**Product**
A solar-powered autonomous boat that surveys reservoirs and collects gas samples from the water surface.

**Who needs it, and why**
Water utilities and research groups measure greenhouse gas from reservoirs by hand, from dinghies. They need repeat surveys over several days without a crew.

**Goals**
- Hold a position, turn on the spot and follow a route.
- Sense banks and obstacles ahead and astern, measure depth, send pictures.
- Trap gas over at least 0.025 m² of water, with the trap's rim at least 60 mm under. For passage, the rim rises at least 40 mm clear of the water, also at full payload.
- Put 20 mL of gas into each of at least five vials, unattended.

**Targets**
- Payload: 10 kg, sampler included.
- Supply: 12 V, 280 W at full draw.
- 40 minutes at full draw on the battery alone.
- At least 300 Wh a day from five hours of full sun.
- Trailer space: 1.7 by 1.7 m, 950 mm high.
- Mass with sampler: 50 kg at most, for two people to lift.
- Draft at full payload: 200 mm at most.
- Still floats at full payload with any one compartment holed.
- A stop control within reach from a jetty or dinghy cuts thrust whatever the software does.

**Must fit**
- Evacuated 12 mL septum vials, 15.5 mm across and 101 mm long, caps 16.5 mm.

**Environment**
Fresh water, strong sun, rain and spray; landings on stony banks.

**Volume and cost**
- Four boats a year.
- €12,000 a boat, with tooling spread over the first four.

**Maker**
A small marine-robotics firm with machining, joinery, welding and electronics benches. Outside suppliers offer laminating, plastics moulding and forming, casting, sheet metal, tube work, printing, extrusion, finishing and circuit boards.

The designer's answer:

**What the brief asks of the boat**

The sampler needs calm water, an opening above it and room to lift its gas trap. The sun target needs about half a square metre of panel. I plan for a floating mass of 47 kg at full payload. The payload hangs on its mount with 98 N.

**Two hulls under an arch**

A single hull 1.7 m long and 0.5 m wide has a metacentric radius of about 1.7 × 0.5³ / 12 / 0.047 = 0.38 m. That is too little under high panels and a camera. Two slim hulls have about 0.375 m² of waterplane (6 kg for 16 mm of draft), some 0.67 m off the centre line. This gives 0.375 × 0.67² / 0.047 = 3.6 m, so I take two hulls. The boat is 1,500 mm square.

A flat deck at the hulls' tops would leave the raised trap and its lift standing above it. The arch puts the payload ledge at 592 mm over the keels and slopes a panel to each side at 23.5°. A moon pool of 476 × 392 mm between them lets vials be loaded from above.

**A shell for four boats**

Glass laminate would be stiffer, but needs a plug, a mould and days of lay-up for each shell. The cost aim decides for ASA sheet, vacuum-formed on one-sided tools, routed and bonded. ASA stands the sun. The tools ask for 3° of draft and generous corners.

- The deck is 3.75 mm thick. Wells about 200 mm deep would thin its sheet, so they are separate mouldings bonded into a routed opening.
- Each hull is two 2.35 mm halves, flat outside and bellied inside. Straps lap the seam.
- Liners, plywood ribs and cleats close the deck's ends into box beams, which hold the hulls in line.
- Laser-cut coamings, routed ridges and a 4 mm ledge frame the pool.

Poured closed-cell foam fills each hull: 1,040 g at 33 kg/m³ is 31.5 L. Two make 63 L, against the 47 L that the loaded boat needs.

**Thrust without a rudder**

Two bought 130 W flooded thrusters sit 1,180 mm apart on the tunnel side. At an estimated 23 N each, one ahead and one astern turn the boat with 27 N m. Their propellers sit directly on the rotors, whose peak torque is 0.24 N m. The nozzles end 4.5 mm above the keel line, so the keels meet flat ground first, though a stone can still strike a nozzle. With the sampler aboard they have about 42 mm of water over them.

Brackets and backing blocks follow a curved hull. Powder-printed PA12 gives them that shape without tools.

**Energy**

Forty minutes at 280 W take 187 Wh. A 15 Ah battery holds 180 Wh, so I choose 20 Ah, 240 Wh. It stands at the inboard side of the port well, where the well is deepest. One 40 W panel would yield about 165 Wh a day, so there are two, which serve as the wells' lids.

The thrusters draw 22 A through a 30 A terminal fuse and a two-pole isolator. The stop button on the starboard bow opens the coil circuit of the thrust relay, with no software between.

**Lowering the gas trap**

Drain pipe 160 mm across covers only 0.020 m² even by its outside. Pipe of 200 mm with a 192 mm bore covers 0.029 m².

A vertical slide needs long guides in spray. A parallelogram of four 300 mm links keeps the chamber level on eight plain pivots. It swings from 30° to about 80° below level, which lowers the chamber by 146 mm and moves it 210 mm aft. The pool and tunnel have that room.

Chamber and added sensors weigh about 2.2 kg. At 260 mm from the pivots this is 5.6 N m, or about 6 with the links. The actuator's lever is 155 mm when raised, so it needs about 40 N. It is rated for 100 N and peaks at 200 N. Its self-locking screw holds the chamber. Keyed axles carry torque from the starboard links to the port ones.

The frame is sawn aluminium angle and flat bar, welded. At this volume it needs no special tools.

**Filling vials**

Vials lie in single file in an acrylic magazine. A printed drum takes the lowest, turns it 90° to the needle and drops it at 180°. Each stage is longer than the one above: 102.5, 104, 105.5 and 107.5 mm, so a vial's ends meet no ledge on the way down.

Rain and spray would swell MDF, and the vials have only 1.5 mm of play along the magazine. Magazine and bin are therefore of 3 mm acrylic sheet, which adds less than 0.1 kg.

Twenty millilitres in an evacuated 12 mL vial leave 0.67 bar above atmosphere, so the pump is a 1 bar type. The servo is rated at 0.33 N m; the few vials resting on the drum weigh under 1 N and load it by less than 0.02 N m. The needle actuator is rated at 22 N.

**Eyes, electronics and leads**

A hoop of two 16 mm tubes carries a forward camera and a dome camera with its own pan and tilt drives (0.1 and 0.05 N m peak). Four ultrasonic rangers hang under the deck's ends, and a depth sounder sits in the starboard thruster bracket.

Bought IP67 cases hold the boat's electronics, and a printed box holds the sampler's board. Leads plug into sealed sockets, pass the wells in grommets and run in clips under the deck. Thruster leads go down the inner faces of the after legs. The chamber's cable and gas tube hang in slack loops.

**Building and servicing**

Clamps, coamings, cleats, ridges, ledge and wells go into the deck first, then ribs and liners. The foamed hulls follow, then thrusters, cases, battery and panels. The sampler is built on the bench, offered up from the tunnel and held by four M6 bolts and one plug. The hoop comes last.

Four thumb screws from below free a panel. Its coiled lead lets it rise 400 mm before it is unplugged.

**Check against the brief**

- Trailer space: met, 1,500 × 1,500 × 838 mm.
- Mass: met. The rating is 37.6 kg with sampler; my sum of the pieces is nearer 41 kg, to be weighed.
- Payload 10 kg: to be tested. The coamings are only 22 mm deep at the ledge's notches, where lasting load may make ASA creep. Unaided, each would see 24.5 N × 470 mm / 323 mm³ = 36 MPa, too much for long. Before release, the bonded deck's help must be worked out, or the notches doubled in metal.
- Draft: met when level, about 160 mm at full payload. Payload on the after bolts trims the boat by an estimated 2.7°, which makes it about 187 mm at the keel's after end. That is too near 200 mm for an estimate, so the trim must be worked out from weighed pieces.
- Gas trap: area met. The rim reaches 80 mm under with the sampler alone, and is about 50 mm clear when raised at full payload. Both met.
- Five vials: capacity met, six lie wholly inside. Their 16.5 mm caps pass beside the end of the chute's tongue and fit the 19.5 mm throat. Piercing and filling are to be tested.
- 12 V, 280 W: not shown. Thrusters and electronics take 260 + 12 W before converter losses, which must fit in the last 8 W. The sampler must wait for idle thrusters, but one relay feeds both and no interlock is in the model yet.
- 40 minutes: met by capacity, 240 Wh / 280 W = 51 minutes.
- 300 Wh a day: to be tested. 80 W × 5 h × cos 23.5° × 0.9 gives 330 Wh under a high sun.
- Holed compartment: met, as a holed hull keeps 31.5 L of foam and carries about 24 L.
- Stop control: met, 120 mm from the bow and 150 mm from the side.
- Stony banks: open. The nozzles need a guard, which isn't drawn yet, and the 2.35 mm hull skins a landing test.
- Rain and spray: open until the battery's terminals are sealed or the closed well passes a spray test.
- Route keeping, turning, ranging, depth and pictures: equipment fitted, to be tested.
- Cost: not costed; prices and tooling are to be summed against €12,000 a boat. One-sided tools, sawn stock, laser-cut plate and bought drives serve it.

Other weak spots: the battery lists the boat slightly to port. Its terminal boots insulate but don't seal, so it relies on the panel's gasket and the well's drains. The vial unit's shelf hangs forward from the rear bar alone; its stress under road shocks is still to be calculated.

design.py (build123d, millimetres) builds the pieces and their assembly, and ends with product, the parts list, where each made piece names the folder of its shop programs. Its other words: bodies: what moves as one, the first standing still; joins: how the copies of a body hold; joints: a tree, each at 0 in the pose drawn; loops: pins that close a linkage; cables: drawn only; order: each copy with the way it comes from, and how far; show: about six seconds of the product at work; in_place: wound, tied or threaded where it sits; carries: the load of its use; yearly: how many are made in a year; spec: the ratings, loads, sizes and flows of such a product; drives: what moves each axis; tools: tool points with their payload. Part 1 of 4:

FILE: design.py
"""Solar autonomous sampling catamaran. The bow points to -x, port is -y, the keels lie on z = 0."""
import functools
import math

from build123d import *


# The hulls displace 41 kg at a draft of 144, 47 kg (the full payload) at 160, and 55 kg up to the sills of their windows
LENGTH, BEAM = 1500, 1500
WALL, WELL_WALL, LINER_WALL, HULL_WALL, PLATE = 3.75, 3.7, 1.95, 2.35, 4
DRAFT = 3
BOND, SEAM = 0.1, 0.18  # glue lines; the wider on a moulding's trimmed edges and free side
SHEER = 368  # where the deck meets the legs
CROWN_MID, CROWN_END = 695, 550  # height of the deck on the centre line
EDGE_MID, EDGE_END = 405, 392  # and along its sides
BLUNT_ACROSS, BLUNT_ALONG = 0.2, 0.6  # how round the crown is
ARCH_Y, ARCH_Z = 708, 520  # springing and top of the tunnel's mouth
ARCH_R = (ARCH_Y ** 2 + (ARCH_Z - SHEER) ** 2) / (2 * (ARCH_Z - SHEER))
CORNER_R, EDGE_R, STEM_R = 20, 19, 15
EDGE_INSIDE_R = 15  # the sheet thins in the mould's corners
RECESS_X, OPENING_R = 275, 4  # the recesses for pool and panels are bonded into an opening of the deck
LEDGE_Z, LEDGE_Y = 592, 223  # stepped rim of the moon pool
LEDGE_PLAY = 0.4  # on each side of the ledge in a coaming's notch; the glue fills it
POOL_L, POOL_W, POOL_R = 476, 392, 32
PANEL_L, PANEL_W, PANEL_H, PANEL_SLOPE = 540, 510, 25, 23.5
PANEL_Y, PANEL_Z = 724, 414  # the panel's lower top edge
REBATE_Y, GASKET_GAP = (243, 727), 4
OPENING = (2 * (RECESS_X + PLATE + BOND), 2 * (REBATE_Y[1] + OPENING_R), OPENING_R)
RIDGE_W, RIDGE_R = REBATE_Y[0] - LEDGE_Y, 5
WELL_X, WELL_Y, WELL_Z, WELL_R, RIM_R = 228, (290, 684), 373, 10, 9  # at its floor
LINER_X, LINER_DEPTH, LINER_WAIST = 368, 80, 26  # inner edge of the arch liner; its depth and narrowing amidships
PLY, RIB_X = 6, 372
CLAMP_L, CLAMP_Y, CLEAT, CLEAT_L = 730, 713, 10, 490  # the sheer clamps and cleats on which the wells lie
LEG_WAY, RIB_WAYS, WAY_D, VENT_D = (470, 724), (-560, -250, 250, 560), 14, 2  # hulls and box beams breathe through these
HULL_B, STEM_B, STEM_RAKE, FOREFOOT_R = 165, 34, 7, 140
HULL_Y = BEAM / 2 - STEM_B / 2  # the seam between a hull's halves
BELLY_Z, BELLY_H, LEG_SHARE, FULLNESS = 130, 70, 0.22, 4  # the inner side is fullest at the waterline, and stays full toward the ends
WINDOW_Z, WINDOW_TOP, WINDOW_FOOT, WINDOW_R = 185, 415, 392, 10
SEAM_T, SEAM_R, SEAM_LAP, SEAM_SIDE, KEEL_X, SILL_X = 2, 12, 22, 34, 575, 378  # the straps that lap the seam inside a hull

# ---- Solar panels, the lids of the two wells
CELL_L, CELL_W, CELL_GAP, CELL_CORNER, CELL_COLUMNS, CELL_ROWS = 122, 49, 3, 8, 4, 9
FRAME_WALL, FRAME_LIP, FRAME_FLANGE, GLASS_Z, GLASS_T = 1.5, 9, 25, 20, 3.5
GASKET_T, PANEL_SPACER_D = 6, 8  # sponge, squeezed by a third down to the spacers
PANEL_SCREWS = [(x, y) for x in (-258, 258) for y in (-150, 150)]
JUNCTION, COUPLER_AT, COUPLER_Z = (-170, -150), (130, 370), 13  # junction box, and the socket for its lead on the well's floor

# ---- In the wells
CASE_L, CASE_W, CASE_H, LID_H, CASE_R, CASE_WALL = 270, 120, 60, 25, 14, 2.5
CASE_AT, CASE_RIBS = (-15, 515), (-100, -70, 70, 100)
CASE_SCREWS, ENTRY_YS, ENTRY_Z, SIDE_ENTRY_X = [(-118, 0), (118, 0)], (-30, 0, 30), 38, 45
SOCKET_D, SOCKET_REACH, PLUG_L, JACK_XS, JACK_L = 16, 8, 32, (-50, -25, 0), 10  # sealed sockets for every lead, SMA jacks for the aerial's
TRAY_SCREWS, INSERT_L = [(x, y) for x, _ in CASE_SCREWS for y in (-40, 40)], 6.2  # blind inserts: no screw hole passes the case's floor
TRAY_L, TRAY_W, TRAY_T, TRAY_Z, STANDOFF_H, STANDOFF_D = 250, 104, 2, 8, 8, 4.2
PCB_T, MAIN_BOARD, SAMPLER_BOARD, BOARD_EDGE, BOARD_HOLE = 1.6, (100, 80), (100, 50), 4, 3.2
POWER_PLUGS = {"battery": (42, -18), "charger": (42, 10), "port": (-42, 20), "starboard": (-42, -20), "link": (0, 34),
               "port throttle": (-18, 35), "starboard throttle": (-28, 35), "stop": (24, 34)}
INTERFACE_PLUGS = {"link": (-2, 34), "payload": (-28, 34), "sounder": (28, 34), "bow": (-12, -34), "stern": (28, -34),
                   "camera": (-44, 14), "computer": (-44, -18), "compass": (44, 23)}
INTERFACE_X, COMPUTER_AT, MODULE_XS, MODULE_Y, CHARGER_X, ESC_X, ESC_Y = 62, (-76, -6), (-88, -48, -10), 38, 82, -82, 20  # 44 stay free for the computer's plugs
COMPUTER_HOLES = [(x, y) for x in (-24.5, 24.5) for y in (-39, 19)]  # the 58 x 49 pattern of single-board computers
BATTERY_L, BATTERY_W, BATTERY_H, BATTERY_R, BATTERY_AT = 181, 77, 167, 2, (-100, -342)  # the usual 12 V 20 Ah block, set forward against the sampler's weight
POST_X, POST_Y, POST_H = 72, 26, 2
PAN_T, PAN_R, PAN_LIP, PAN_PLAY, PAN_CORNER, PAN_SCREW_X, PAD_L, PAD_H = 1.5, 2, 25, 2.5, 3, 52, 66, 4  # the tray takes a block 2 over size, on sponge pads
STRAP_T, STRAP_W, STRAP_SLOT, STRAP_SLOT_Z = 1.2, 25, (30, 4), 15
GROMMET_D, GROMMET_Z = 25, 420
DRAIN_D, DRAIN, SCUPPER = 8, (195, 655), (255, 720)  # drains in a well's floor; scuppers from the foot of a panel's rebate down through the sheer clamp
SOCKET_X, ISOLATOR_X, FITTING_Z = 150, 165, 510

# ---- Thrusters, under water
THRUSTER_X, THRUSTER_Y, THRUSTER_Z = 533, 590, 53  # middle of the nozzle's mouth, as low as the keels still guard it
PAD_R, PAD_AFT, PAD_HOLES = 49, 27, [(-9.5, 0), (9.5, 0), (0, -9.5), (0, 9.5)]  # the thruster's four M3, 19 apart
HUB_R, PROPELLER_R, SHAFT_D = 20, 38, 4
BRACKET_X, BRACKET_L, BRACKET_W, BRACKET_SCREW, BRACKET_GRIP, HULL_GRIP = 550, 150, 40, 62, 5, 7
BACKING_W, BACKING_Z, BACKING_POST = 26, 34, 21
BRACKET_FACE = HULL_Y - THRUSTER_Y - PAD_R
SOUNDER_X, SOUNDER_Z, SOUNDER_D, SOUNDER_L = 40, 80, 16, 34  # its seat in the bracket

# ---- Sensor hoop, rangers, aerial and stop button
BOLT_Y, HOOP_X, BOLT_X = 208, 80, 198  # the ledge's eight M6 holes
HOOP_D, HOOP_WALL, HOOP_H, HOOP_R = 16, 1.5, 134, 100
FOOT_D, FOOT_T, FOOT_H, SPIGOT_D = 18, 3, 16, 12.9
TOP_L, TOP_W, TOP_T, TOP_Z = 190, 116, 2, LEDGE_Z + FOOT_T + HOOP_H + HOOP_D / 2
CAMERA_D, CAMERA_H, DOME_R, DOME_Z = 112, 46, 47, 52
CAMERA_SCREWS, WEBCAM_SCREWS, WEBCAM_X = [(40, 0), (-20, 35), (-20, -35)], [(-65, -9), (-65, 9)], -74
RANGER_X, RANGER_Y, RANGER_DROP, RANGER_D = 690, 200, 22, 20
HARNESS_X, HARNESS_YS, LEAD_CLIP, RANGER_CLIP_X = 320, (-400, -130, 130, 400), (500, 590), 420
AERIAL_AT, AERIAL_D, AERIAL_H, WHIP_H = (630, 665), 56, 16, 250
STOP_AT = (-630, 600)  # on the starboard bow, in reach from a jetty or a dinghy
DECK_FITTINGS, NECK_D, NECK_L, ACCESS_D = (AERIAL_AT, STOP_AT), 16, 14, 34  # their nuts are reached through the liners

# ---- Gas sampler: frame and parallelogram lift
FLAT_T, RAIL, RAIL_Y, BAR_W = 3, 25, 221, 50
RAIL_Z = LEDGE_Z - PLATE
BAR_Z, BAR_L = RAIL_Z - FLAT_T, 2 * (RAIL_Y - FLAT_T) - 1
FRONT_BAR_X, LINK_SPACING = -232, 257
PIVOT_XS, PIVOT_Z = (HOOP_X, HOOP_X + LINK_SPACING), 564
RAIL_ENDS = (FRONT_BAR_X - BAR_W / 2, PIVOT_XS[1] + BAR_W / 2)
CHEEK_Y, LUG, LUG_L, LUG_SCREW_X, LUG_SCREW_Y = 135, 30, 44, 14, 152
END_PLAY, BUSH_D, BUSH_FLANGE, PIVOT_D, PIVOT_SHOULDER, PIVOT_THREAD = 0.2, 10, 1, 8, 6, 6  # drawn to 4 N m, a shoulder bears on the aluminium with 165 MPa
LINK_Y = CHEEK_Y - BUSH_FLANGE - END_PLAY  # outer face of the links
LINK_L, LINK_W, LINK_ANGLE, PUSH_R, LINK_SLOTS = 300, 18, 30, 165, (35, 67, 99, 131, 199, 231, 263)
LINK_CHAMFER = 0.3  # on both faces, round the outline and the slots
AXLE_D, AXLE_L, AXLE_THREAD, AXLE_DRILL = 10, 2 * (LINK_Y - FLAT_T), 12, 5
KEYWAY_W, KEYWAY_DEPTH, KEYWAY_X = 4, 1.7, LINK_L - AXLE_D / 2  # in a link's inner face, open at its tip
TONGUE_W, TONGUE_H = KEYWAY_W - 0.08, 1.5  # across each end of an axle
ANCHOR, ANCHOR_L, ANCHOR_X, ANCHOR_Z, ANCHOR_SCREWS = 40, 26, -221, 615, (102, 118)
EYE_T, LIFT_STROKE, LINK_SWING = 7.6, 140, 51
PIN_D, PIN_STUD, PIN_COLLAR_D, PIN_COLLAR, PIN_GROOVE, PIN_END, GROOVE_D, GROOVE_W, RELIEF_D, RELIEF_W = 5, 10, 12, 8, 16, 18.5, 4, 0.8, 3.8, 2
LINK_WAY = Vector(-math.cos(math.radians(LINK_ANGLE)), 0, -math.sin(math.radians(LINK_ANGLE)))
ANCHOR_PIN = Vector(ANCHOR_X, LINK_Y, ANCHOR_Z)
PUSH_PIN = Vector(PIVOT_XS[0], LINK_Y, PIVOT_Z) + LINK_WAY * PUSH_R
EYES_APART = (PUSH_PIN - ANCHOR_PIN).length
AXLES = [Vector(x, 0, PIVOT_Z) + LINK_WAY * LINK_L for x in PIVOT_XS]

# ---- Gas sampler: chamber
CARRIER_L, CARRIER_DROP, CARRIER_SIDE, CARRIER_R = 285, 20, 32, 4
CHAMBER_D, CHAMBER_WALL, CHAMBER_H, CHAMBER_T = 200, 4, 190, 6
COLLAR_D, COLLAR_SCREWS = 258, [(x, y) for x in (-98, 98) for y in (-62, 62)]
SENSOR_AT, BARB_AT, VALVE_AT = (0, 40), (48, -20), (-35, -60)
PORT_L, SEAL_T, SEAL_GAP = 13, 1.5, 1.2  # bulkhead necks on rubber washers, squeezed by a fifth

# ---- Gas sampler: vial unit, about the middle of its drum
DRUM_AT = Vector(216, -42, 545)
DRUM_R, DRUM_L, DRUM_PLAY, POCKET_R, JOURNAL_D, HUB_D, DRUM_BORE = 25, 110, 0.6, 17.2, 13, 31, 8
VIAL_D, VIAL_L, VIAL_CAP_D = 15.5, 101, 16.5  # 12 mL septum vial
THROAT_L, POCKET_L, OUTLET_L = 104, 105.5, 107.5  # each stage of the vial's way is longer than the one above it
CHUTE_W, THROAT_W, OUTLET_W = 18, 19.5, 21  # the vials lie in single file, seven with the one in the drum
CAP_Y, CAP_WAY_R, BAND_R = 34, 27.2, 30  # from here on, pocket and bore are relieved for caps of up to 19, under a band round the barrel
NEEDLE_AT = (-17.6, -DRUM_PLAY)  # where the vial's axis lies after a quarter turn
BARREL_R, BARREL_END, BARREL_MOUTH, BARREL_TOP = 28.5, 60, DRUM_L / 2 + DRUM_PLAY, BAR_Z - DRUM_AT.Z
BARREL_SCREWS, CAP_SCREWS = [(x, y) for x in (-24, 14) for y in (-63, 63)], [(30, 12), (-19, -26)]
BARREL_FLANGE = (-30, 20, -69, 69)
SERVO_Y, SERVO_EAR, SERVO_HOLES = -72, 2.5, [(x, z) for z in (14.65, -34.85) for x in (-5, 5)]  # standard servo, 49.5 x 10
PUSHER_X, PUSHER_Z, PUSHER_Y, ARM_Y, ARM_T, NEEDLE_STROKE = -42, 17, -44, 104, 8, 30
SPLINE_D, SPLINE_ROOT, SPLINE_TEETH, SPLINE_Y = 5.9, 5.4, 25, (11.8, 15.4)  # the servo's standard 25-tooth spline
HORN_L, HORN_W, HORN_HUB, HORN_T, HORN_Y, HORN_WEB = 24, 7, 9, 4, 17.4, 3  # its horn lies in a pocket of the drum, and one screw holds both on it
GUIDE_SEAT, HUB_SEAT = 5.1, 6.1  # reamed for the bonded guide pin and the needle's hub
ACRYLIC_T, FINGER_PLAY = 3, 0.1
MAGAZINE_L, MAGAZINE_W, MAGAZINE_H, MAGAZINE_X = 108.5, 34, 70, -4.5
MAGAZINE_WALLS = (MAGAZINE_X - MAGAZINE_W / 2 + ACRYLIC_T, MAGAZINE_X + MAGAZINE_W / 2 - ACRYLIC_T)
BIN_L, BIN_W, BIN_BACK, BIN_RIM = 115, 90, 20, -42
BIN_H, BIN_FLOOR_Z, BIN_SLOPE, BIN_TENON, BIN_SLOT, BIN_SCREW_Y, BIN_SCREW_Z = 54, 10, 8, 40, (66, 24), 28, -54
SHELF, SHELF_T, SHELF_SCREWS = (182, RAIL_ENDS[1], -125, 100), 2, (-90, 70)
BOX_AT, BOX_W, BOX_L, BOX_H, BOX_WALL, BOX_END, BOX_POST = Vector(279, -57, BAR_Z), 60, 116, 44, 3, 6, 10
BOX_EARS, BOX_LID, BOX_GASKET, BOX_GAP = [(24, -62), (-24, 62), (-24, -62), (24, 62)], 4, 3, 2  # the ears stop the lid with its gasket squeezed by a third
BOX_LANES, BOX_ROWS = (-14, -1, 10), (37, 29)  # the board's six headers
BOX_XS, BOX_LEVELS, BOX_SOCKET_D, BOX_PLUG_L = (-13, 0, 13), (-20, -33.5), 8, 26  # and their sockets in the end wall
PUMP_AT, PUMP_SCREWS = Vector(296, 68, BAR_Z), (-12, 12)
PUMP_TAIL_D = 4.8  # stretches the gas tube's bore of 4
PILOT, CLEAR_3 = 2.3, 3.4  # for the 2.9 thread-forming screws
BOX_SCREW_D, BOX_SCREW_L, BOX_HEAD_D, BOX_HEAD_H = 2.9, 9.5, 5.5, 1.7  # ISO 7050
SHELF_SINK = 6  # the control box's screws are countersunk, as the shelf passes close under the pool ledge
CLEAR_4, CLEAR_5, CLEAR_6 = 4.5, 5.5, 6.6  # medium clearance holes
SNUG_5, SNUG_6, WASHER_WAY = 5.1, 6.1, 13  # locate an M5 pin and an M6 shoulder screw; lets the sampler pass over the hoop's screws

SIDES = (1, -1)  # starboard, port; or stern, bow
CUT = Mode.SUBTRACT
UP, DOWN, AFT, AHEAD, STARBOARD, PORT = (0, 0, 1), (0, 0, -1), (1, 0, 0), (-1, 0, 0), (0, 1, 0), (0, -1, 0)


# ================================================================ Features that many pieces use
def tan(degrees):
    return math.tan(math.radians(degrees))


def facing(at, way):
    """A place whose z axis points this way."""
    return Plane(origin=at, z_dir=way).location


def block(x0, x1, y0, y1, z0, z1, mode=Mode.ADD):
    with Locations(((x0 + x1) / 2, (y0 + y1) / 2, (z0 + z1) / 2)):
        Box(abs(x1 - x0), abs(y1 - y0), abs(z1 - z0), mode=mode)


def rod(axis, centres, d, first, last, mode=Mode.ADD):
    """Bosses or holes along an axis; centres are given in the other two coordinates."""
    k = "xyz".index(axis)
    with Locations(*[facing((*c[:k], (first + last) / 2, *c[k:]), (AFT, STARBOARD, UP)[k]) for c in centres]):
        Cylinder(d / 2, abs(last - first), mode=mode)


def turned(*profile):
    """A piece revolved about z from points (radius, z)."""
    with BuildPart() as piece:
        with BuildSketch(Plane.XZ):
            Polygon(*profile, align=None)
        revolve(axis=Axis.Z)
    return piece.part


def ring(bore, d, high):
    return turned((bore / 2, 0), (d / 2, 0), (d / 2, high), (bore / 2, high))


def plate(length, width, thick, corner, *holes):
    """A flat piece about the origin; holes are (centres, diameter)."""
    with BuildPart() as piece:
        with BuildSketch():
            RectangleRounded(length, width, corner) if corner else Rectangle(length, width)
        extrude(amount=thick)
        for centres, d in holes:
            rod("z", centres, d, 0, thick, CUT)
    return piece.part


# ================================================================ Shell
def arch(u, blunt):
    """1 on the crown (u = 0) and 0 at the edge (u = 1): straight flanks under a round top."""
    return (math.hypot(1, blunt) - math.hypot(u, blunt)) / (math.hypot(1, blunt) - blunt)


def camber(x, v):
    """The cross-section: flat flanks for the panels amidships, running out into a circular arc at the ends."""
    end = (math.sqrt(ARCH_R ** 2 - (v * ARCH_Y) ** 2) - ARCH_R) / (ARCH_Z - SHEER) + 1
    share = (2 * x / LENGTH) ** 2
    return (1 - share) * arch(v, BLUNT_ACROSS) + share * end


def deck_z(x, y):
    crown = CROWN_END + (CROWN_MID - CROWN_END) * arch(2 * x / LENGTH, BLUNT_ALONG)
    edge = EDGE_MID + (EDGE_END - EDGE_MID) * (2 * x / LENGTH) ** 2
    return edge + (crown - edge) * camber(x, 2 * y / BEAM)


def liner_z(x, y):
    share = (2 * x / LENGTH) ** 2
    crown = deck_z(x, 0) - (1 - share) * LINER_DEPTH - share * (CROWN_END - ARCH_Z)
    return SHEER + (crown - SHEER) * camber(x, y / (ARCH_Y - (1 - share) * LINER_WAIST))


def hull_depth(x, z):
    """From a hull's seam to its bellied inner side."""
    belly = LEG_SHARE + (1 - LEG_SHARE) * math.exp(-((z - BELLY_Z) / BELLY_H) ** 2)
    return STEM_B / 2 + (HULL_B - STEM_B) * (1 - (2 * x / LENGTH) ** FULLNESS) * belly


def normal(height, x, y):
    return Vector(height(x - 0.5, y) - height(x + 0.5, y), height(x, y - 0.5) - height(x, y + 0.5), 1).normalized()


def lifted(height, x, y, by):
    """Height at x, y of the surface that lies a distance above the given one."""
    u, v = x, y
    for _ in range(8):
        n = normal(height, u, v)
        u, v = x - by * n.X, y - by * n.Y
    return height(u, v) + by * n.Z


def spaced(first, last, count):
    return [first + (last - first) * k / (count - 1) for k in range(count)]


def below(height, xs, ys, by=0.0):
    """All that lies under a faired surface."""
    face = Face.make_surface_from_array_of_points([[Vector(x, y, height(x, y)) + normal(height, x, y) * by for y in ys] for x in xs], tol=0.005, max_deg=5)
    return Solid.extrude(face, (0, 0, -500))


def rim(part, before):
    """The sharp edges at which the last cut breaks through the faces that were there."""
    def sharp(edge):
        a, b = sides[edge]
        return a.normal_at(edge @ 0.5).dot(b.normal_at(edge @ 0.5)) < 0.95
    sides = {}
    for face in part.faces():
        for edge in face.edges():
            sides.setdefault(edge, []).append(face)
    return [e for e in sides if e not in before and len(sides[e]) == 2 and sharp(e)]


def panel_seat(side):
    """The middle of a panel's underside; y runs down the slope. side: 1 starboard, -1 port."""
    return Rot(0, 0, 90 - 90 * side) * Pos(0, PANEL_Y, PANEL_Z) * Rot(-PANEL_SLOPE, 0, 0) * Pos(0, -PANEL_W / 2, -PANEL_H)


def seat_z(y):
    """Height of the flange on which the starboard panel's gasket lies."""
    middle = (panel_seat(1) * Pos(0, 0, -GASKET_GAP)).position
    return middle.Z - (y - middle.Y) * tan(PANEL_SLOPE)


def bed_z(y):
    """Height of the bed on which that flange is bonded."""
    return seat_z(y) - (WELL_WALL + SEAM) / math.cos(math.radians(PANEL_SLOPE))


@functools.cache
def well_body(wall=0.0):
    """The room in and over the starboard well, which is also its forming tool; with wall, down to the well's underside."""
    past, top = 10, LEDGE_Z + 20
    grow = wall - wall * tan(DRAFT)
    with BuildPart() as above:
        block(-RECESS_X - past, RECESS_X + past, REBATE_Y[0] - past, REBATE_Y[1] + past, SHEER - past, top)
        split(bisect_by=Plane(panel_seat(1)).offset(-GASKET_GAP - wall))
    with BuildPart() as well:
        with BuildSketch(Plane.XY.offset(WELL_Z - wall)):
            with Locations((0, sum(WELL_Y) / 2)):
                Rectangle(2 * (WELL_X + grow), WELL_Y[1] - WELL_Y[0] + 2 * grow)
        extrude(amount=LEDGE_Z - WELL_Z, taper=-DRAFT)
        fillet([e for e in well.edges() if abs((e % 0).Z) > 0.9], 2 * WELL_R + wall)
        fillet(well.faces().sort_by(Axis.Z)[0].edges(), WELL_R + wall)
        add(above.part)
        fillet([e for e in rim(well.part, ()) if abs((e @ 0.5).X) < RECESS_X and REBATE_Y[0] < (e @ 0.5).Y < REBATE_Y[1]], RIM_R - wall)
    return well.part


@functools.cache
def deck_body(wall=0.0, foot=SHEER):
    """The deck as a solid from the height foot up, which is also the hollow of its mould; with wall, the room under it."""
    crown = below(deck_z, spaced(-770, 770, 23), spaced(-770, 770, 45), -wall)
    grow = (SHEER - foot) * tan(DRAFT) - wall
    with BuildPart() as deck:
        with BuildSketch(Plane.XY.offset(foot)):
            Rectangle(LENGTH + 2 * grow, BEAM + 2 * grow)
        extrude(amount=400, taper=DRAFT)
        fillet([e for e in deck.edges() if abs((e % 0).Z) > 0.9], CORNER_R - wall)
        before = set(deck.edges())
        add(crown, mode=Mode.INTERSECT)
        fillet(rim(deck.part, before), EDGE_INSIDE_R if wall else EDGE_R)
    return deck.part


@functools.cache
def hull_profile(top, grow):
    """A hull with its two legs, seen from the side."""
    stem = lambda z: LENGTH / 2 - (SHEER - z) * tan(STEM_RAKE)
    jamb = WINDOW_FOOT + (WINDOW_TOP - WINDOW_FOOT) * (top - WINDOW_Z) / (SHEER - WINDOW_Z)
    with BuildSketch() as side:
        Polygon((-stem(0), 0), (stem(0), 0), (stem(top), top), (jamb, top), (WINDOW_FOOT, WINDOW_Z), (-WINDOW_FOOT, WINDOW_Z), (-jamb, top), (-stem(top), top), align=None)
        fillet(side.vertices().group_by(Axis.Y)[1], WINDOW_R)
        fillet(side.vertices().group_by(Axis.Y)[0], FOREFOOT_R)
        offset(amount=grow, kind=Kind.INTERSECTION)
    return side.sketch


@functools.cache
def hull_body(inner, wall=0.0):
    """Half a hull with its two legs, lying on its seam, y up the legs; it runs on past the seam and the legs' tops. With wall, the room inside."""
    past, top = 10, SHEER + 30
    side = hull_profile(top, past * tan(DRAFT) - wall)
    belly = below(hull_depth, spaced(-765, 765, 11), spaced(-15, top + 15, 30), -wall)
    with BuildPart() as half:
        extrude(Pos(0, 0, -past) * side, amount=HULL_B, taper=DRAFT)
        if inner:
            add(belly, mode=Mode.INTERSECT)
        else:
            split(bisect_by=Plane.XY.offset(STEM_B / 2 - wall), keep=Keep.BOTTOM)
        for radius, window in ((STEM_R, False), (WINDOW_R, True)):
            flank = max((f for f in half.faces() if f.center().Z > 0), key=lambda f: f.area)
            edges = [e for e in flank.edges() if (e @ 0.5).Y < SHEER]
            fillet([e for e in edges if window == (abs((e @ 0.5).X) < 450 and (e @ 0.5).Y > WINDOW_Z / 2)], radius - wall)
    return half.part


@functools.cache
def hull_room(wall):
    """The room inside both halves of a hull, up to the leg caps."""
    inner, outer = hull_body(True, wall), hull_body(False, wall)
    with BuildPart() as flat:
        mirror(outer, about=Plane.XY)
        split(bisect_by=Plane.XY, keep=Keep.BOTTOM)
    with BuildPart() as room:
        add(inner)
        split(bisect_by=Plane.XY)
        add(flat.part)
        block(-LENGTH, LENGTH, 0, SHEER - SEAM - PLY - BOND, -HULL_B, HULL_B, Mode.INTERSECT)
    return room.part


@functools.cache
def tunnel_body(wall=0.0):
    """The room under the after arch liner, which is also its forming tool; with wall, up to the liner's back."""
    vault = below(liner_z, spaced(LINER_X - 40, 790, 9), spaced(-770, 770, 41), wall)
    with BuildPart() as tunnel:
        with Locations((LINER_X - 20, 0, SHEER - 20)):
            Box(LENGTH / 2 - LINER_X + 40, BEAM + 20, 400, align=(Align.MIN, Align.CENTER, Align.MIN))
        add(vault, mode=Mode.INTERSECT)
        with Locations((LINER_X - 20, 0, SHEER - 20)):
            Box(LENGTH / 2 - LINER_X + 40, BEAM + 20, 20 + wall, align=(Align.MIN, Align.CENTER, Align.MIN))
        fillet([e for e in tunnel.edges() if abs((e @ 0.5).Z - SHEER - wall) < 0.01 and abs((e @ 0.5).Y) < ARCH_Y and e.length > 300], WELL_R - wall)
    return tunnel.part


def skirt_x(z):
    """The inside of the deck's after edge band at height z."""
    return LENGTH / 2 - WALL - (z - SHEER) * tan(DRAFT)


def liner_edge(y):
    """Where the back of the liner meets the edge band."""
    x = LENGTH / 2
    for _ in range(3):
        x = skirt_x(max(lifted(liner_z, x, y, LINER_WALL), SHEER + LINER_WALL)) - SEAM
    return x, y


def liner_plan():
    side, corner = liner_edge(ARCH_Y)[0] + (BEAM - LENGTH) / 2, liner_edge(ARCH_Y)[0]
    with BuildSketch() as plan:
        with BuildLine():
            ThreePointArc(liner_edge(-ARCH_Y), liner_edge(0), liner_edge(ARCH_Y))
            Polyline((corner, ARCH_Y), (corner, side), (LINER_X, side), (LINER_X, -side), (corner, -side), (corner, -ARCH_Y))
        make_face()
        fillet([v for v in plan.vertices() if v.X > LINER_X + 1 and abs(v.Y) > ARCH_Y + 1], CORNER_R - WALL)
    return plan.sketch


def inner_wall(x, side):
    """On a well's inboard wall, z into the well."""
    return Plane((x, side * (WELL_Y[0] - (FITTING_Z - WELL_Z) * tan(DRAFT)), FITTING_Z), x_dir=AFT, z_dir=(0, side, tan(DRAFT))).location


def end_wall(end, side):
    """On a well's forward (-1) or after (1) wall, z into the well."""
    return facing((end * (WELL_X + (GROMMET_Z - WELL_Z) * tan(DRAFT)), side * CASE_AT[1], GROMMET_Z), (-end, 0, tan(DRAFT)))


def case_seat(side):
    return Rot(0, 0, 90 - 90 * side) * Pos(*CASE_AT, WELL_Z)


def on_deck(x, y):
    """A place on the deck, z square to it, x down its slope."""
    n = normal(deck_z, x, y)
    return Plane((x, y, deck_z(x, y)), x_dir=Vector(UP).cross(n).cross(n), z_dir=n).location


def access_holes():
    """Under aerial and stop button, on the liner's back, z into the box beam. Both liners are one piece, and have both holes."""
    holes = []
    for x, y in DECK_FITTINGS:
        fitting = on_deck(abs(x), math.copysign(y, x))
        p, way = fitting.position, fitting.z_axis.direction
        for _ in range(8):
            p -= way * (p.Z - lifted(liner_z, p.X, p.Y, LINER_WALL))
        holes.append(facing(p, normal(liner_z, p.X, p.Y)))
    return holes


def make_deck():
    outside, room = deck_body(), deck_body(WALL, SHEER - 20)
    with BuildPart() as deck:
        add(outside)
        add(room, mode=CUT)
        with BuildSketch():
            RectangleRounded(*OPENING)
        extrude(amount=2 * CROWN_MID, mode=CUT)
        for end in SIDES:
            with BuildSketch(Plane.YZ.offset(end * LENGTH / 2)):
                with Locations((0, ARCH_Z - ARCH_R)):
                    Circle(ARCH_R)
            extrude(amount=20, both=True, mode=CUT)
        with Locations(*[on_deck(*fitting) for fitting in DECK_FITTINGS]):
            Cylinder((NECK_D + 0.5) / 2, 4 * WALL, mode=CUT)
    return deck.part


def make_coaming():
    """End wall of pool and rebates; it crosses the boat flush with the deck, and stands on the sheer clamps."""
    head, foot = REBATE_Y[0] + LEDGE_PLAY, REBATE_Y[1]
    notch, deep = CLAMP_Y - 0.5, CLEAT / math.cos(math.radians(PANEL_SLOPE))
    under = [(foot, bed_z(foot) + BOND), (notch, bed_z(notch) + BOND), (notch, bed_z(notch) - deep), (head, bed_z(head) - deep), (head, LEDGE_Z)]
    with BuildPart() as coaming:
        with BuildSketch():
            with BuildLine():
                top = Spline(*[(y, deck_z(RECESS_X + PLATE, y)) for y in spaced(-foot, foot, 45)])
                Polyline(top @ 1, *under, *[(-y, z) for y, z in reversed(under)], top @ 0)
            make_face()
        extrude(amount=PLATE, dir=UP)
    return coaming.part


def clamp_section():
    upright, shoulder, knuckle = REBATE_Y[1] + SEAM, BEAM / 2 - 13, SHEER + 24
    under_deck = lambda y: lifted(deck_z, CLAMP_L / 2, y, -WALL - 1)
    corners = [(CLAMP_Y, SHEER), (skirt_x(SHEER) - SEAM, SHEER), (skirt_x(knuckle) - SEAM, knuckle), (shoulder, under_deck(shoulder)), (upright, under_deck(upright)),
               (upright, bed_z(upright)), (CLAMP_Y, bed_z(CLAMP_Y))]
    return [(round(y - CLAMP_Y, 2), round(z - SHEER, 2)) for y, z in corners]


CLAMP_SCUPPERS = [(end * SCUPPER[0], SCUPPER[1] - CLAMP_Y) for end in SIDES]


def make_sheer_clamp():
    """Backs the deck's side from one box beam to the other; the well and the coamings lie in its rebate"""
    with BuildPart() as clamp:
        with BuildSketch(Plane.YZ):
            Polygon(*clamp_section(), align=None)
        extrude(amount=CLAMP_L / 2, both=True)
        rod("z", CLAMP_SCUPPERS, DRAIN_D, 0, bed_z(CLAMP_Y) - SHEER, CUT)
    return clamp.part


def make_well_cleat():
    """Flush with a coaming's lower edge; the well's end flange lies on it"""
    with BuildPart() as cleat:
        Box(CLEAT, CLEAT_L, CLEAT)
    return cleat.part


def make_ridge():
    """Side of the pool and head of a panel's rebate."""
    half = RECESS_X - BOND
    with BuildPart() as ridge:
        with BuildSketch():
            with BuildLine():
                top = ThreePointArc(*[(x, deck_z(x, REBATE_Y[0]) - LEDGE_Z) for x in (-half, 0, half)])
                Polyline(top @ 1, (half, 0), (-half, 0), top @ 0)
            make_face()
        extrude(amount=RIDGE_W, dir=UP)
        fillet(ridge.edges().filter_by(GeomType.CIRCLE).sort_by(Axis.Z)[-1], RIDGE_R)
    return ridge.part


def make_pool_ledge():
    with BuildPart() as ledge:
        with BuildSketch():
            Rectangle(2 * (RECESS_X + PLATE), 2 * REBATE_Y[0])
            RectangleRounded(POOL_L, POOL_W, POOL_R, mode=CUT)
        extrude(amount=PLATE)
        rod("z", [(end * x, side * BOLT_Y) for x in (HOOP_X, BOLT_X) for end in SIDES for side in SIDES], CLEAR_6, 0, PLATE, CUT)
    return ledge.part


def well_holes(side):
    """Place on the well's upper face, and diameter; the port well is turned to lie like the starboard one."""
    holes = [(inner_wall(SOCKET_X, side), 16.5)]
    if side < 0:
        holes = [(inner_wall(ISOLATOR_X, side), 22.5)] + [(Pos(*BATTERY_AT, WELL_Z) * Pos(end * PAN_SCREW_X, 0), CLEAR_5) for end in SIDES]
    holes += [(panel_seat(side) * Pos(*at, -GASKET_GAP), CLEAR_5) for at in PANEL_SCREWS]
    holes += [(case_seat(side) * Pos(*at), CLEAR_4) for at in CASE_SCREWS]
    holes += [(end_wall(end, side), GROMMET_D) for end in SIDES]
    holes += [(Pos(end * DRAIN[0], side * DRAIN[1], WELL_Z), DRAIN_D) for end in SIDES]
    holes += [(Pos(end * SCUPPER[0], side * SCUPPER[1], bed_z(SCUPPER[1])) * Rot(-side * PANEL_SLOPE, 0, 0) * Pos(0, 0, WELL_WALL + SEAM), DRAIN_D) for end in SIDES]
    return [(Rot(0, 0, 90 - 90 * side) * place, d) for place, d in holes]


def well(side):
    outside, room, holes = well_body(WELL_WALL), well_body(), well_holes(side)
    with BuildPart() as tub:
        block(SEAM - RECESS_X, RECESS_X - SEAM, REBATE_Y[0] + SEAM, REBATE_Y[1], 0, LEDGE_Z)
        add(outside, mode=Mode.INTERSECT)
        add(room, mode=CUT)
        for place, d in holes:
            with Locations(place):
                Cylinder(d / 2, 3 * WELL_WALL, mode=CUT)
    return tub.part


def make_starboard_well():
    return well(1)


def make_port_well():
    return well(-1)


def make_arch_liner():
    """Closes the deck from below into a box beam, and gives the legs a flat land"""
    plan, outside, inside = liner_plan(), tunnel_body(LINER_WALL), tunnel_body()
    with BuildPart() as liner:
        extrude(plan, amount=CROWN_MID, dir=(0, 0, 1))
        with Locations(*[(LEG_WAY[0], side * LEG_WAY[1], SHEER) for side in (-1, 1)]):
            Cylinder(VENT_D / 2, 20, mode=CUT)
        add(outside, mode=Mode.INTERSECT)
        add(inside, mode=CUT)
        with Locations(*access_holes()):
            Cylinder(ACCESS_D / 2, 4 * LINER_WALL, mode=CUT)
    return liner.part


def make_arch_rib():
    """Plywood web between deck and liner"""
    ys = spaced(-660, 660, 45)
    top = lambda y: lifted(deck_z, RIB_X + PLY, y, -WALL - SEAM)
    bottom = lambda y: lifted(liner_z, RIB_X, y, LINER_WALL + BOND)
    with BuildPart() as rib:
        with BuildSketch():
            with BuildLine():
                upper, lower = Spline(*[(y, top(y)) for y in ys]), Spline(*[(y, bottom(y)) for y in ys])
                Line(upper @ 0, lower @ 0)
                Line(upper @ 1, lower @ 1)
            make_face()
            with Locations(*[(y, round((top(y) + bottom(y)) / 2)) for y in RIB_WAYS]):
                Circle(WAY_D / 2, mode=CUT)
        extrude(amount=PLY, dir=(0, 0, 1))
    return rib.part


def make_edge_cleat():
    """Laps the seam of liner and edge band"""
    with BuildPart() as cleat:
        with BuildSketch():
            with Locations((0, -ARCH_R)):
                Circle(ARCH_R + 12)
                Circle(ARCH_R, mode=CUT)
            Rectangle(1240, 400, mode=Mode.INTERSECT)
        extrude(amount=PLY)
    return cleat.part


def bracket_holes(stern):
    """In an inner half whose stern lies toward +x (1) or -x (-1)."""
    return [(stern * x, THRUSTER_Z, hull_depth(x, THRUSTER_Z)) for x in (BRACKET_X - BRACKET_SCREW, BRACKET_X + BRACKET_SCREW)]


def hull_half(inner, holes=()):
    outside, room = hull_body(inner), hull_body(inner, HULL_WALL)
    with BuildPart() as half:
        block(-LENGTH / 2 - 10, LENGTH / 2 + 10, 0, SHEER - SEAM, SEAM / 2, HULL_B)
        add(outside, mode=Mode.INTERSECT)
        add(room, mode=CUT)
        for x, y, _ in holes:
            rod("z", [(x, y)], CLEAR_4, 0, HULL_B, CUT)
    return half.part


def make_outer_hull():
    return hull_half(False)


def make_starboard_inner_hull():
    return hull_half(True, bracket_holes(1))


def make_port_inner_hull():
    return hull_half(True, bracket_holes(-1))


def inside_depth(x, z):
    return lifted(hull_depth, x, z, -HULL_WALL - BOND)


def seam_line():
    """The middle of a seam strap's section: down the hull's flat side, round its edge and across the seam, which lies on y = 0."""
    inset = HULL_WALL + BOND + SEAM_T / 2
    side = inset - STEM_B / 2
    return [(side, SEAM_SIDE), (side, inset + side * tan(DRAFT)), (SEAM_LAP, inset + SEAM_LAP * tan(DRAFT))]


def make_keel_strap():
    """Bonded into the outer half, it stands out as a lip over which the inner half slides, and doubles the keel"""
    return folded(Plane.YZ, seam_line(), SEAM_T, SEAM_R, 2 * KEEL_X)


def make_sill_strap():
    """The same under the window"""
    return folded(Plane.YZ, seam_line(), SEAM_T, SEAM_R, 2 * SILL_X)


@functools.cache
def stem_band():
    """All that lies outside the inner face of a stem strap."""
    room, middle = hull_room(HULL_WALL + BOND + SEAM_T), hull_profile(SHEER + 2 * SEAM_SIDE, -SEAM_SIDE)
    with BuildPart() as band:
        block(KEEL_X, LENGTH / 2, 0, SHEER - 2 * PLY, -STEM_B, HULL_B - STEM_B)
        extrude(middle, amount=HULL_B, both=True, mode=CUT)
        add(room, mode=CUT)
    return band.part


def make_right_stem_strap():
    """A channel that laps both halves from the keel strap's end round the forefoot and up the stem"""
    band, room = stem_band(), hull_room(HULL_WALL + BOND)
    with BuildPart() as strap:
        add(band)
        add(room, mode=Mode.INTERSECT)
    return strap.part


def make_left_stem_strap():
    other = make_right_stem_strap()
    with BuildPart() as strap:
        mirror(other, about=Plane.YZ)
    return strap.part


def make_leg_cap():
    """Closes a leg's top and carries the glue line to the liner"""
    flat, first, last = HULL_WALL + BOND / 2 - STEM_B / 2, WINDOW_TOP + 14, LENGTH / 2 - 20
    with BuildPart() as cap:
        with BuildSketch():
            with BuildLine():
                belly = Spline(*[(x - LEG_WAY[0], -inside_depth(x, SHEER)) for x in spaced(first, last, 9)])
                Polyline(belly @ 0, ((belly @ 0).X, -flat), ((belly @ 1).X, -flat), belly @ 1)
            make_face()
        extrude(amount=PLY / 2, both=True)
        rod("z", [(0, LEG_WAY[1] - HULL_Y)], WAY_D, -PLY, PLY, CUT)
    return cap.part


def make_buoyancy_block(stern):
    """Closed-cell foam, poured through the leg caps. It fills the hull, backs its skins and keeps a holed hull afloat with its full load"""
    room, band, backing = hull_room(HULL_WALL + BOND), stem_band(), backing_blank()
    side, corner, lip = [(y + SEAM_T / 2 * (y < 0), z + SEAM_T / 2 * (z < SEAM_SIDE)) for y, z in seam_line()]
    with BuildSketch() as strap:
        Polygon(side, (-STEM_B, side[1]), (-STEM_B, 0), (lip[0], 0), (lip[0], lip[1] + BOND), (corner[0], corner[1] + BOND), align=None)
        fillet(strap.vertices().sort_by_distance((*corner, 0))[0], SEAM_R)
    with BuildPart() as foam:
        add(room)
        add(band, mode=CUT)
        mirror(band, about=Plane.YZ, mode=CUT)
        for place, half in ((KEEL, KEEL_X), (SILL, SILL_X)):
            extrude(place * Plane.YZ.location * strap.sketch, amount=half + BOND, both=True, mode=CUT)
        add(Pos(stern * BRACKET_X, THRUSTER_Z) * backing, mode=CUT)
    return foam.part


# ================================================================ Thrusters
def stern_flank(side, by):
    """The hull's inner side round the thruster bracket."""
    return below(lambda x, y: hull_depth(BRACKET_X + x, THRUSTER_Z + side * y), spaced(-90, 90, 7), spaced(-30, 30, 9), by)


def bracket_screw_seats():
    return [(x, 0, round(hull_depth(BRACKET_X + x, THRUSTER_Z)) + HULL_GRIP) for x in (-BRACKET_SCREW, BRACKET_SCREW)]


def pad_screw_seats():
    return [(THRUSTER_X + PAD_AFT - BRACKET_X + x, y, BRACKET_FACE - BRACKET_GRIP) for x, y in PAD_HOLES]


def thruster_bracket(side):
    """A streamlined saddle that sets the thruster parallel to the keel; the starboard one also holds the depth sounder."""
    hull = stern_flank(side, 0)
    with BuildPart() as bracket:
        with BuildSketch():
            Ellipse(BRACKET_L / 2, BRACKET_W / 2)
        extrude(amount=BRACKET_FACE)
        fillet(bracket.edges().sort_by(Axis.Z)[-1], 2)
        add(hull, mode=CUT)
        rod("y", [(SOUNDER_X, SOUNDER_Z)], SOUNDER_D + 2 * BOND, -BRACKET_W, BRACKET_W, CUT)
        for x, y, z in bracket_screw_seats():
            rod("z", [(x, y)], 4.6, 0, z, CUT)
            rod("z", [(x, y)], 9, z, BRACKET_FACE, CUT)
        for x, y, z in pad_screw_seats():
            rod("z", [(x, y)], 7, 0, z, CUT)
            rod("z", [(x, y)], CLEAR_3, z, BRACKET_FACE, CUT)
    return bracket.part


def make_thruster_bracket():
    return thruster_bracket(1)


def make_port_thruster_bracket():
    return thruster_bracket(-1)


def backing_blank():
    with BuildPart() as blank:
        block(-BRACKET_L / 2, BRACKET_L / 2, -BACKING_W / 2, BACKING_W / 2, -STEM_B, HULL_B)
        block(BACKING_POST - BRACKET_L / 2, BRACKET_L / 2 - BACKING_POST, -BACKING_W, BACKING_W, -STEM_B, BACKING_Z, CUT)
        chamfer([e for e in blank.edges().filter_by(Axis.Z) if e.length > HULL_B], 9)
    return blank.part


def backing_block(side):
    """Bonded between both skins of the hull, which share a knock on the thruster; its holes are blind, so the hull stays tight."""
    blank, room = backing_blank(), stern_flank(side, -HULL_WALL - BOND)
    with BuildPart() as backing:
        add(blank)
        split(bisect_by=Plane.XY.offset(HULL_WALL + BOND / 2 - STEM_B / 2))
        add(room, mode=Mode.INTERSECT)
        for x, y, z in bracket_screw_seats():
            rod("z", [(x, y)], 3.3, z - 26, z, CUT)
    return backing.part


def make_backing_block():
    return backing_block(1)


def make_port_backing_block():
    return backing_block(-1)


def make_thruster_nozzle():
    """z runs aft from the mouth; the mounting pad faces +x."""
    with BuildPart() as nozzle:
        with BuildSketch(Plane.XZ):
            with BuildLine():
                ThreePointArc((38.7, 13), (40.3, 5), (44, 0))
                ThreePointArc((44, 0), (47.2, 0.5), (48.5, 3))
                Polyline((48.5, 3), (48.5, 12), (46, 20), (45.5, 43), (44.5, 44.5), (42, 44.5))
                ThreePointArc((42, 44.5), (39.6, 39), (38.7, 32))
                Line((38.7, 32), (38.7, 13))
            make_face()
            with BuildLine():
                Polyline((0, 67), (0, 41), (17.5, 41), (17.5, 28.5), (HUB_R, 28.5), (HUB_R, 37))
                ThreePointArc((HUB_R, 37), (13.5, 54.5), (0, 67))
            make_face()
        revolve(axis=Axis.Z)
        with Locations((0, 0, 38)):
            with PolarLocations(30.5, 4, 45):
                Box(24, 2, 10)
        rod("x", [(0, PAD_AFT)], 28, 42, PAD_R)
        rod("x", [(y, PAD_AFT + z) for y, z in PAD_HOLES], 3, PAD_R - 6.5, PAD_R, CUT)
        with Locations((0, 0, 6)):
            with PolarLocations(40, 4):
                Box(7, 8, 15, mode=CUT)
        with Locations(*[Rot(0, 0, angle) * facing((48.5, 0, 6), AFT) for angle in range(0, 360, 90)]):  # sunk heads of the four screws into the base's arms
            Cylinder(2.8, 1, mode=CUT)
            Box(3, 0.7, 4, mode=CUT)
            Box(0.7, 3, 4, mode=CUT)
    return nozzle.part


def make_thruster_base():
    """Nose cone, four arms and the bearing tube."""
    with BuildPart() as base:
        with BuildSketch(Plane.XZ):
            with BuildLine():
                Polyline((0, -34), (0, -14), (17.5, -14), (17.5, -2.5), (2.75, -2.5), (2.75, 19), (4.5, 19), (4.5, 7), (5.5, 7), (5.5, 0.5), (17.5, 0.5), (17.5, 6), (HUB_R, 6), (HUB_R, -9))
                ThreePointArc((HUB_R, -9), (14, -24.5), (0, -34))
            make_face()
        revolve(axis=Axis.Z)
        for angle in range(0, 360, 90):
            with BuildSketch(Plane.XZ.rotated((0, 0, angle))):
                Polygon((19, -8.5), (41, 2.5), (41, 11.5), (19, 6), align=None)
            extrude(amount=1.5, both=True)
        with Locations((0, 0, 8)):
            with PolarLocations(41.25, 4):
                Box(4.5, 8, 11)
        rod("z", [(0, -15), (0, 15)], 6, -34, -17, CUT)
    return base.part


def make_thruster_stator():
    with BuildPart() as stator:
        with BuildSketch(Plane.XY.offset(7)):
            Circle(6.5)
            with PolarLocations(9, 12):
                Rectangle(6, 3)
            Circle(11.7, mode=Mode.INTERSECT)
            Circle(4.5, mode=CUT)
        extrude(amount=10)
    return stator.part


def make_thruster_rotor():
    """Bell with fourteen magnets, shaft and collar."""
    r = SHAFT_D / 2 - 0.03
    bell = turned((0, -9), (5, -9), (5, -3.5), (r, -3.5), (r, 20), (5, 20), (5, 22.5), (14.5, 22.5), (14.5, 6.5), (16, 6.5), (16, 25.5), (0, 25.5))
    with BuildPart() as rotor:
        add(bell)
        with Locations((0, 0, 12)):
            with PolarLocations(13.4, 14):
                Box(2.6, 4.4, 10)
    return rotor.part


def make_port_propeller():
    pitch = 50
    with BuildPart() as screw:
        for angle in (0, 180):
            for radius, chord, thick in ((15, 20, 2.4), (28, 25, 1.8), (PROPELLER_R + 1, 18, 1.2)):
                with BuildSketch(Plane(Rot(0, 0, angle) * Pos(radius, 0, 13 + radius / 10) * Plane.YZ.location)):
                    Ellipse(chord / 2, thick / 2, rotation=-math.degrees(math.atan(pitch / (math.tau * radius))))
            loft()
        rod("z", [(0, 0)], 2 * PROPELLER_R, 0, 30, Mode.INTERSECT)
        rod("z", [(0, 0)], 2 * HUB_R, 6.5, 27.5)
        rod("z", [(0, 0)], 32, 6.5, 25.5, CUT)
    return screw.part


def make_starboard_propeller():
    other = make_port_propeller()
    with BuildPart() as screw:
        mirror(other, about=Plane.XZ)
    return screw.part


def make_depth_sounder():
    r = SOUNDER_D / 2
    return turned((0, 0), (r, 0), (r, SOUNDER_L), (3, SOUNDER_L + 2), (3, SOUNDER_L + 6), (0, SOUNDER_L + 6))


# ================================================================ Solar panels
def make_panel_frame():
    inset = lambda by: (by - PANEL_L / 2, PANEL_L / 2 - by, by - PANEL_W / 2, PANEL_W / 2 - by)
    with BuildPart() as frame:
        block(*inset(0), 0, PANEL_H)
        chamfer(frame.edges().filter_by(Axis.Z), 1)
        block(*inset(FRAME_FLANGE), 0, PANEL_H, CUT)
        block(*inset(FRAME_LIP), GLASS_Z, PANEL_H, CUT)
        block(*inset(FRAME_WALL), 2.5, GLASS_Z + GLASS_T, CUT)
        rod("z", PANEL_SCREWS, 8, 0, 12)  # rivet nuts
        rod("z", PANEL_SCREWS, 5, 0, 12, CUT)
    return frame.part


def make_panel_laminate():
    x, y = JUNCTION
    with BuildPart() as laminate:
        block(FRAME_WALL - PANEL_L / 2, PANEL_L / 2 - FRAME_WALL, FRAME_WALL - PANEL_W / 2, PANEL_W / 2 - FRAME_WALL, GLASS_Z, GLASS_Z + GLASS_T)
        block(x - 30, x + 30, y - 25, y + 25, 3, GLASS_Z)
    return laminate.part

def make_solar_cells():
    """Thirty-six half cells on their ribbons; the cut corners of two rows meet in diamonds."""
    a, b, c = CELL_L / 2, CELL_W / 2, CELL_CORNER
    span = CELL_ROWS * (CELL_W + CELL_GAP) - CELL_GAP
    with BuildPart() as cells:
        with BuildSketch(Plane.XY.offset(GLASS_Z + GLASS_T)):
            for row, y in enumerate(spaced(b - span / 2, span / 2 - b, CELL_ROWS)):
                with Locations((0, y)):
                    with GridLocations(CELL_L + CELL_GAP, 0, CELL_COLUMNS, 1):
                        Polygon((-a, -b), (a, -b), (a, b - c), (a - c, b), (c - a, b), (-a, b - c), align=None, rotation=180 * (row % 2))
            with GridLocations((CELL_L + CELL_GAP) / 2, 0, 2 * CELL_COLUMNS, 1):
                Rectangle(2, span)
            with Locations((0, 1 - span / 2)):
                Rectangle((CELL_COLUMNS - 1) * CELL_L, 2)
        extrude(amount=0.5)
    return cells.part


def make_panel_gasket():
    with BuildPart() as gasket:
        with BuildSketch():
            RectangleRounded(PANEL_L - 6, PANEL_W - 10, 4)
            RectangleRounded(PANEL_L - 44, PANEL_W - 32, 16, mode=CUT)
        extrude(amount=GASKET_T)
        rod("z", PANEL_SCREWS, PANEL_SPACER_D + 0.5, 0, GASKET_T, CUT)
    return gasket.part


# ================================================================ In the wells
def case_ribs(piece, z0, z1):
    """The ribs that carry hinges and latches."""
    for x in CASE_RIBS:
        block(x - 1.5, x + 1.5, -CASE_W / 2 - 9, CASE_W / 2 + 9, z0, z1)
    chamfer([e for e in piece.edges().filter_by(Axis.X) if abs(e.center().Y) > CASE_W / 2 + 8 and abs(e.center().Z - CASE_H) > 1], 7)


def entries(side):
    """The sockets' places on a case, z into it: three at its -x end, three at its +x end and, to starboard, the payload's in the inboard side."""
    ends = [facing((end * CASE_L / 2, y, ENTRY_Z), (-end, 0, 0)) for end in (-1, 1) for y in ENTRY_YS]
    return ends + [facing((SIDE_ENTRY_X, -CASE_W / 2, ENTRY_Z), STARBOARD)] * (side > 0)


def make_case(side):
    with BuildPart() as case:
        with BuildSketch():
            RectangleRounded(CASE_L, CASE_W, CASE_R)
        extrude(amount=CASE_H)
        fillet(case.edges().group_by(Axis.Z)[0], 4)
        with BuildSketch(Plane.XY.offset(CASE_H)):
            RectangleRounded(CASE_L + 12, CASE_W + 6, CASE_R)
        extrude(amount=-5)
        case_ribs(case, 25, CASE_H)
        with BuildSketch(Plane.XY.offset(CASE_WALL)):
            RectangleRounded(CASE_L - 2 * CASE_WALL, CASE_W - 2 * CASE_WALL, CASE_R - CASE_WALL)
        extrude(amount=CASE_H, mode=CUT)
        for end in SIDES:
            block(end * 102 - 1, end * 102 + 1, -30, 10, CASE_WALL, TRAY_Z)
        with Locations(*[entry * Pos(0, 0, 3) for entry in entries(side)]):
            Cylinder(SOCKET_D / 2 + 3, 6)
            Cylinder(SOCKET_D / 2, 6, mode=CUT)
        if side > 0:
            jacks = [(x, ENTRY_Z) for x in JACK_XS]
            rod("y", jacks, 6.35, CASE_W / 2 - 6, CASE_W / 2 + JACK_L)
            rod("y", jacks, 10, CASE_W / 2, CASE_W / 2 + 2)
        rod("z", CASE_SCREWS + TRAY_SCREWS, 14, CASE_WALL, TRAY_Z)
        rod("z", CASE_SCREWS, 4, 0, INSERT_L, CUT)
        rod("z", TRAY_SCREWS, 4, TRAY_Z - INSERT_L, TRAY_Z, CUT)
    return case.part


def make_case_lid():
    with BuildPart() as lid:
        with BuildSketch(Plane.XY.offset(CASE_H)):
            RectangleRounded(CASE_L, CASE_W, CASE_R)
        extrude(amount=LID_H)
        fillet(lid.edges().group_by(Axis.Z)[-1], 10)
        with BuildSketch(Plane.XY.offset(CASE_H)):
            RectangleRounded(CASE_L + 12, CASE_W + 6, CASE_R)
        extrude(amount=5)
        case_ribs(lid, CASE_H, CASE_H + LID_H - 4)
        for x0, x1 in (CASE_RIBS[:2], CASE_RIBS[2:]):
            rod("x", [(-CASE_W / 2 - 5, CASE_H + 4)], 6, x0, x1)
            block(x0 + 2, x1 - 2, CASE_W / 2 + 3, CASE_W / 2 + 7, CASE_H - 20, CASE_H + 5)
        with BuildPart(mode=CUT) as room:
            with BuildSketch(Plane.XY.offset(CASE_H)):
                RectangleRounded(CASE_L - 2 * CASE_WALL, CASE_W - 2 * CASE_WALL, CASE_R - CASE_WALL)
            extrude(amount=LID_H - CASE_WALL)
            fillet(room.edges().group_by(Axis.Z)[-1], 10 - CASE_WALL)
    return lid.part


def board_holes(size, x=0):
    return [(x + i * (size[0] / 2 - BOARD_EDGE), j * (size[1] / 2 - BOARD_EDGE)) for i in SIDES for j in SIDES]


def standoffs(side):
    if side < 0:
        return board_holes(MAIN_BOARD)
    return board_holes(MAIN_BOARD, INTERFACE_X) + [(COMPUTER_AT[0] + y, COMPUTER_AT[1] - x) for x, y in COMPUTER_HOLES]


def make_computer_tray():
    return plate(TRAY_L, TRAY_W, TRAY_T, 8, (TRAY_SCREWS, CLEAR_4), (standoffs(1), STANDOFF_D))


def make_power_tray():
    return plate(TRAY_L, TRAY_W, TRAY_T, 8, (TRAY_SCREWS, CLEAR_4), (standoffs(-1), STANDOFF_D))


def make_board(size):
    """The bare power, interface or sampler board."""
    return plate(*size, PCB_T, 0, (board_holes(size), BOARD_HOLE))


def make_computer():
    with BuildPart() as computer:
        block(-28, 28, -42.5, 42.5, 0, PCB_T)
        rod("z", COMPUTER_HOLES, BOARD_HOLE, 0, PCB_T, CUT)
        for x in (-18, 0, 18):
            block(x - 7.5, x + 7.5, 26, 44, PCB_T, 17)  # network and USB sockets
        block(-24, -12, 30, 44, 4, 14, CUT)
        for x, z in ((0, 5.5), (0, 13.5), (18, 13.5)):
            block(x - 6.25, x + 6.25, 35, 44, z - 2.5, z + 2.5, CUT)
        block(11, 25, 44, 51, 2, 9)  # wireless LAN stick
        block(-16, 16, -26, 6, PCB_T, 5)
        for x in spaced(-15, 15, 7):
            block(x - 1, x + 1, -26, 6, 5, 14)
        block(22, 27, -33, 13, PCB_T, 10)  # pin header
    return computer.part


def module(length, width, high):
    """A sealed electronic unit with its socket on top."""
    with BuildPart() as unit:
        with BuildSketch():
            RectangleRounded(length, width, 2)
        extrude(amount=high)
        block(-length / 2 + 2, -length / 2 + 8, -width / 3, width / 3, high, high + 5)
    return unit.part


def make_battery():
    posts = [(-POST_X, POST_Y), (POST_X, POST_Y)]
    with BuildPart() as battery:
        block(-BATTERY_L / 2, BATTERY_L / 2, -BATTERY_W / 2, BATTERY_W / 2, 0, BATTERY_H)
        fillet(battery.edges(), BATTERY_R)
        rod("z", posts, 14, BATTERY_H, BATTERY_H + POST_H)
        rod("z", posts, 5, BATTERY_H - 8, BATTERY_H + POST_H, CUT)
    return battery.part


def post_fitting(high):
    """The fuse or the cable lug on a battery post."""
    with BuildPart() as fitting:
        block(-8, 24, -8, 8, 0, high)
        rod("z", [(0, 0)], 5.3, 0, high, CUT)
    return fitting.part


def make_terminal_boot():
    """Stretched over post, fitting and screw; the cable leaves through a slit in its end"""
    with BuildPart() as boot:
        block(-10, 30, -10, 10, -POST_H, 15)
        fillet(boot.edges().group_by(Axis.Z)[-1], 3)
        block(-7.9, 28, -7.9, 7.9, -POST_H, 12.5, CUT)
        block(28, 30, -2.5, 2.5, -POST_H, 8, CUT)
    return boot.part


def folded(plane, line, thick, radius, width):
    """Sheet bent along a middle line, reaching half the width to each side of the plane."""
    with BuildPart() as sheet:
        with BuildSketch(plane):
            with BuildLine():
                FilletPolyline(*line, radius=radius + thick / 2)
            trace(line_width=thick)
        extrude(amount=width / 2, both=True)
    return sheet.part


def pan_line(across):
    y, z = across / 2 + PAN_PLAY + PAN_T / 2, PAN_T / 2
    return [(-y, PAN_LIP), (-y, z), (y, z), (y, PAN_LIP)]


def make_battery_tray():
    """Four lips with open corners; the strap passes a slot in each side lip."""
    sides, ends = folded(Plane.YZ, pan_line(BATTERY_W), PAN_T, PAN_R, BATTERY_L - 2 * PAN_CORNER), folded(Plane.XZ, pan_line(BATTERY_L), PAN_T, PAN_R, BATTERY_W - 2 * PAN_CORNER)
    with BuildPart() as tray:
        add([sides, ends])
        with BuildSketch(Plane.XZ):
            with Locations((0, STRAP_SLOT_Z)):
                SlotOverall(*STRAP_SLOT)
        extrude(amount=BATTERY_W, both=True, mode=CUT)
        rod("z", [(-PAN_SCREW_X, 0), (PAN_SCREW_X, 0)], CLEAR_5, 0, PAN_T, CUT)
    return tray.part


def make_battery_pad():
    return plate(PAD_L, PAD_L, GASKET_T, 4, ([(0, 0)], 14))


def make_battery_strap():
    """Webbing across the battery's middle, looped through both of the tray's slots and drawn tight by its cam buckle."""
    side, top, lip = BATTERY_W / 2, PAN_T + PAD_H + BATTERY_H, BATTERY_W / 2 + PAN_PLAY + PAN_T
    slot, wide = STRAP_SLOT_Z + STRAP_SLOT[1] / 2, (-STRAP_W / 2, STRAP_W / 2)
    with BuildPart() as strap:
        block(*wide, -side - STRAP_T, side + STRAP_T, slot, top + STRAP_T)
        fillet(strap.edges().filter_by(Axis.X).group_by(Axis.Z)[-1], BATTERY_R)
        block(*wide, -lip - STRAP_T, lip + STRAP_T, slot - STRAP_T, PAN_LIP + STRAP_T)
        block(*wide, -side, side, 0, top, CUT)
        for way in SIDES:
            block(*wide, way * (side + STRAP_T), way * lip, slot, PAN_LIP, CUT)
        block(-16, 16, -side - 11, -side - 0.5, 100, 140)
    return strap.part


def make_isolator():
    """Its M22 neck passes the wall toward -z."""
    with BuildPart() as switch:
        rod("z", [(0, 0)], 44, 0, 48)
        rod("z", [(0, 0)], 40, 32, 48, CUT)  # shroud round the studs
        rod("z", [(-12, 0), (12, 0)], 6, 32, 44)  # battery pole
        rod("z", [(0, -13), (0, 13)], 4, 32, 40)  # solar pole
        rod("z", [(0, 0)], 22, -14, 0)
        block(-10, 10, -3, 3, -36, -14)
    return switch.part


def make_socket(d, reach):
    """A sealed round panel socket: threaded through the wall toward +z, and for the plug's ring toward -z; its flange holds an O-ring."""
    r = d / 2
    return turned((0, reach), (r, reach), (r, 0), (r + 2, 0), (r + 2, -2), (r, -2), (r, -8), (r - 1.7, -8), (r - 1.7, -1), (0, -1))


def make_plug(d, length):
    r = d / 2
    return turned((0, -1), (r - 1.8, -1), (r - 1.8, -8), (r, -8), (r, -2.5), (r + 1.5, -2.5), (r + 1.5, -12), (r - 0.5, -12), (r - 0.5, 8 - length), (0.7 * r, -length), (0, -length))
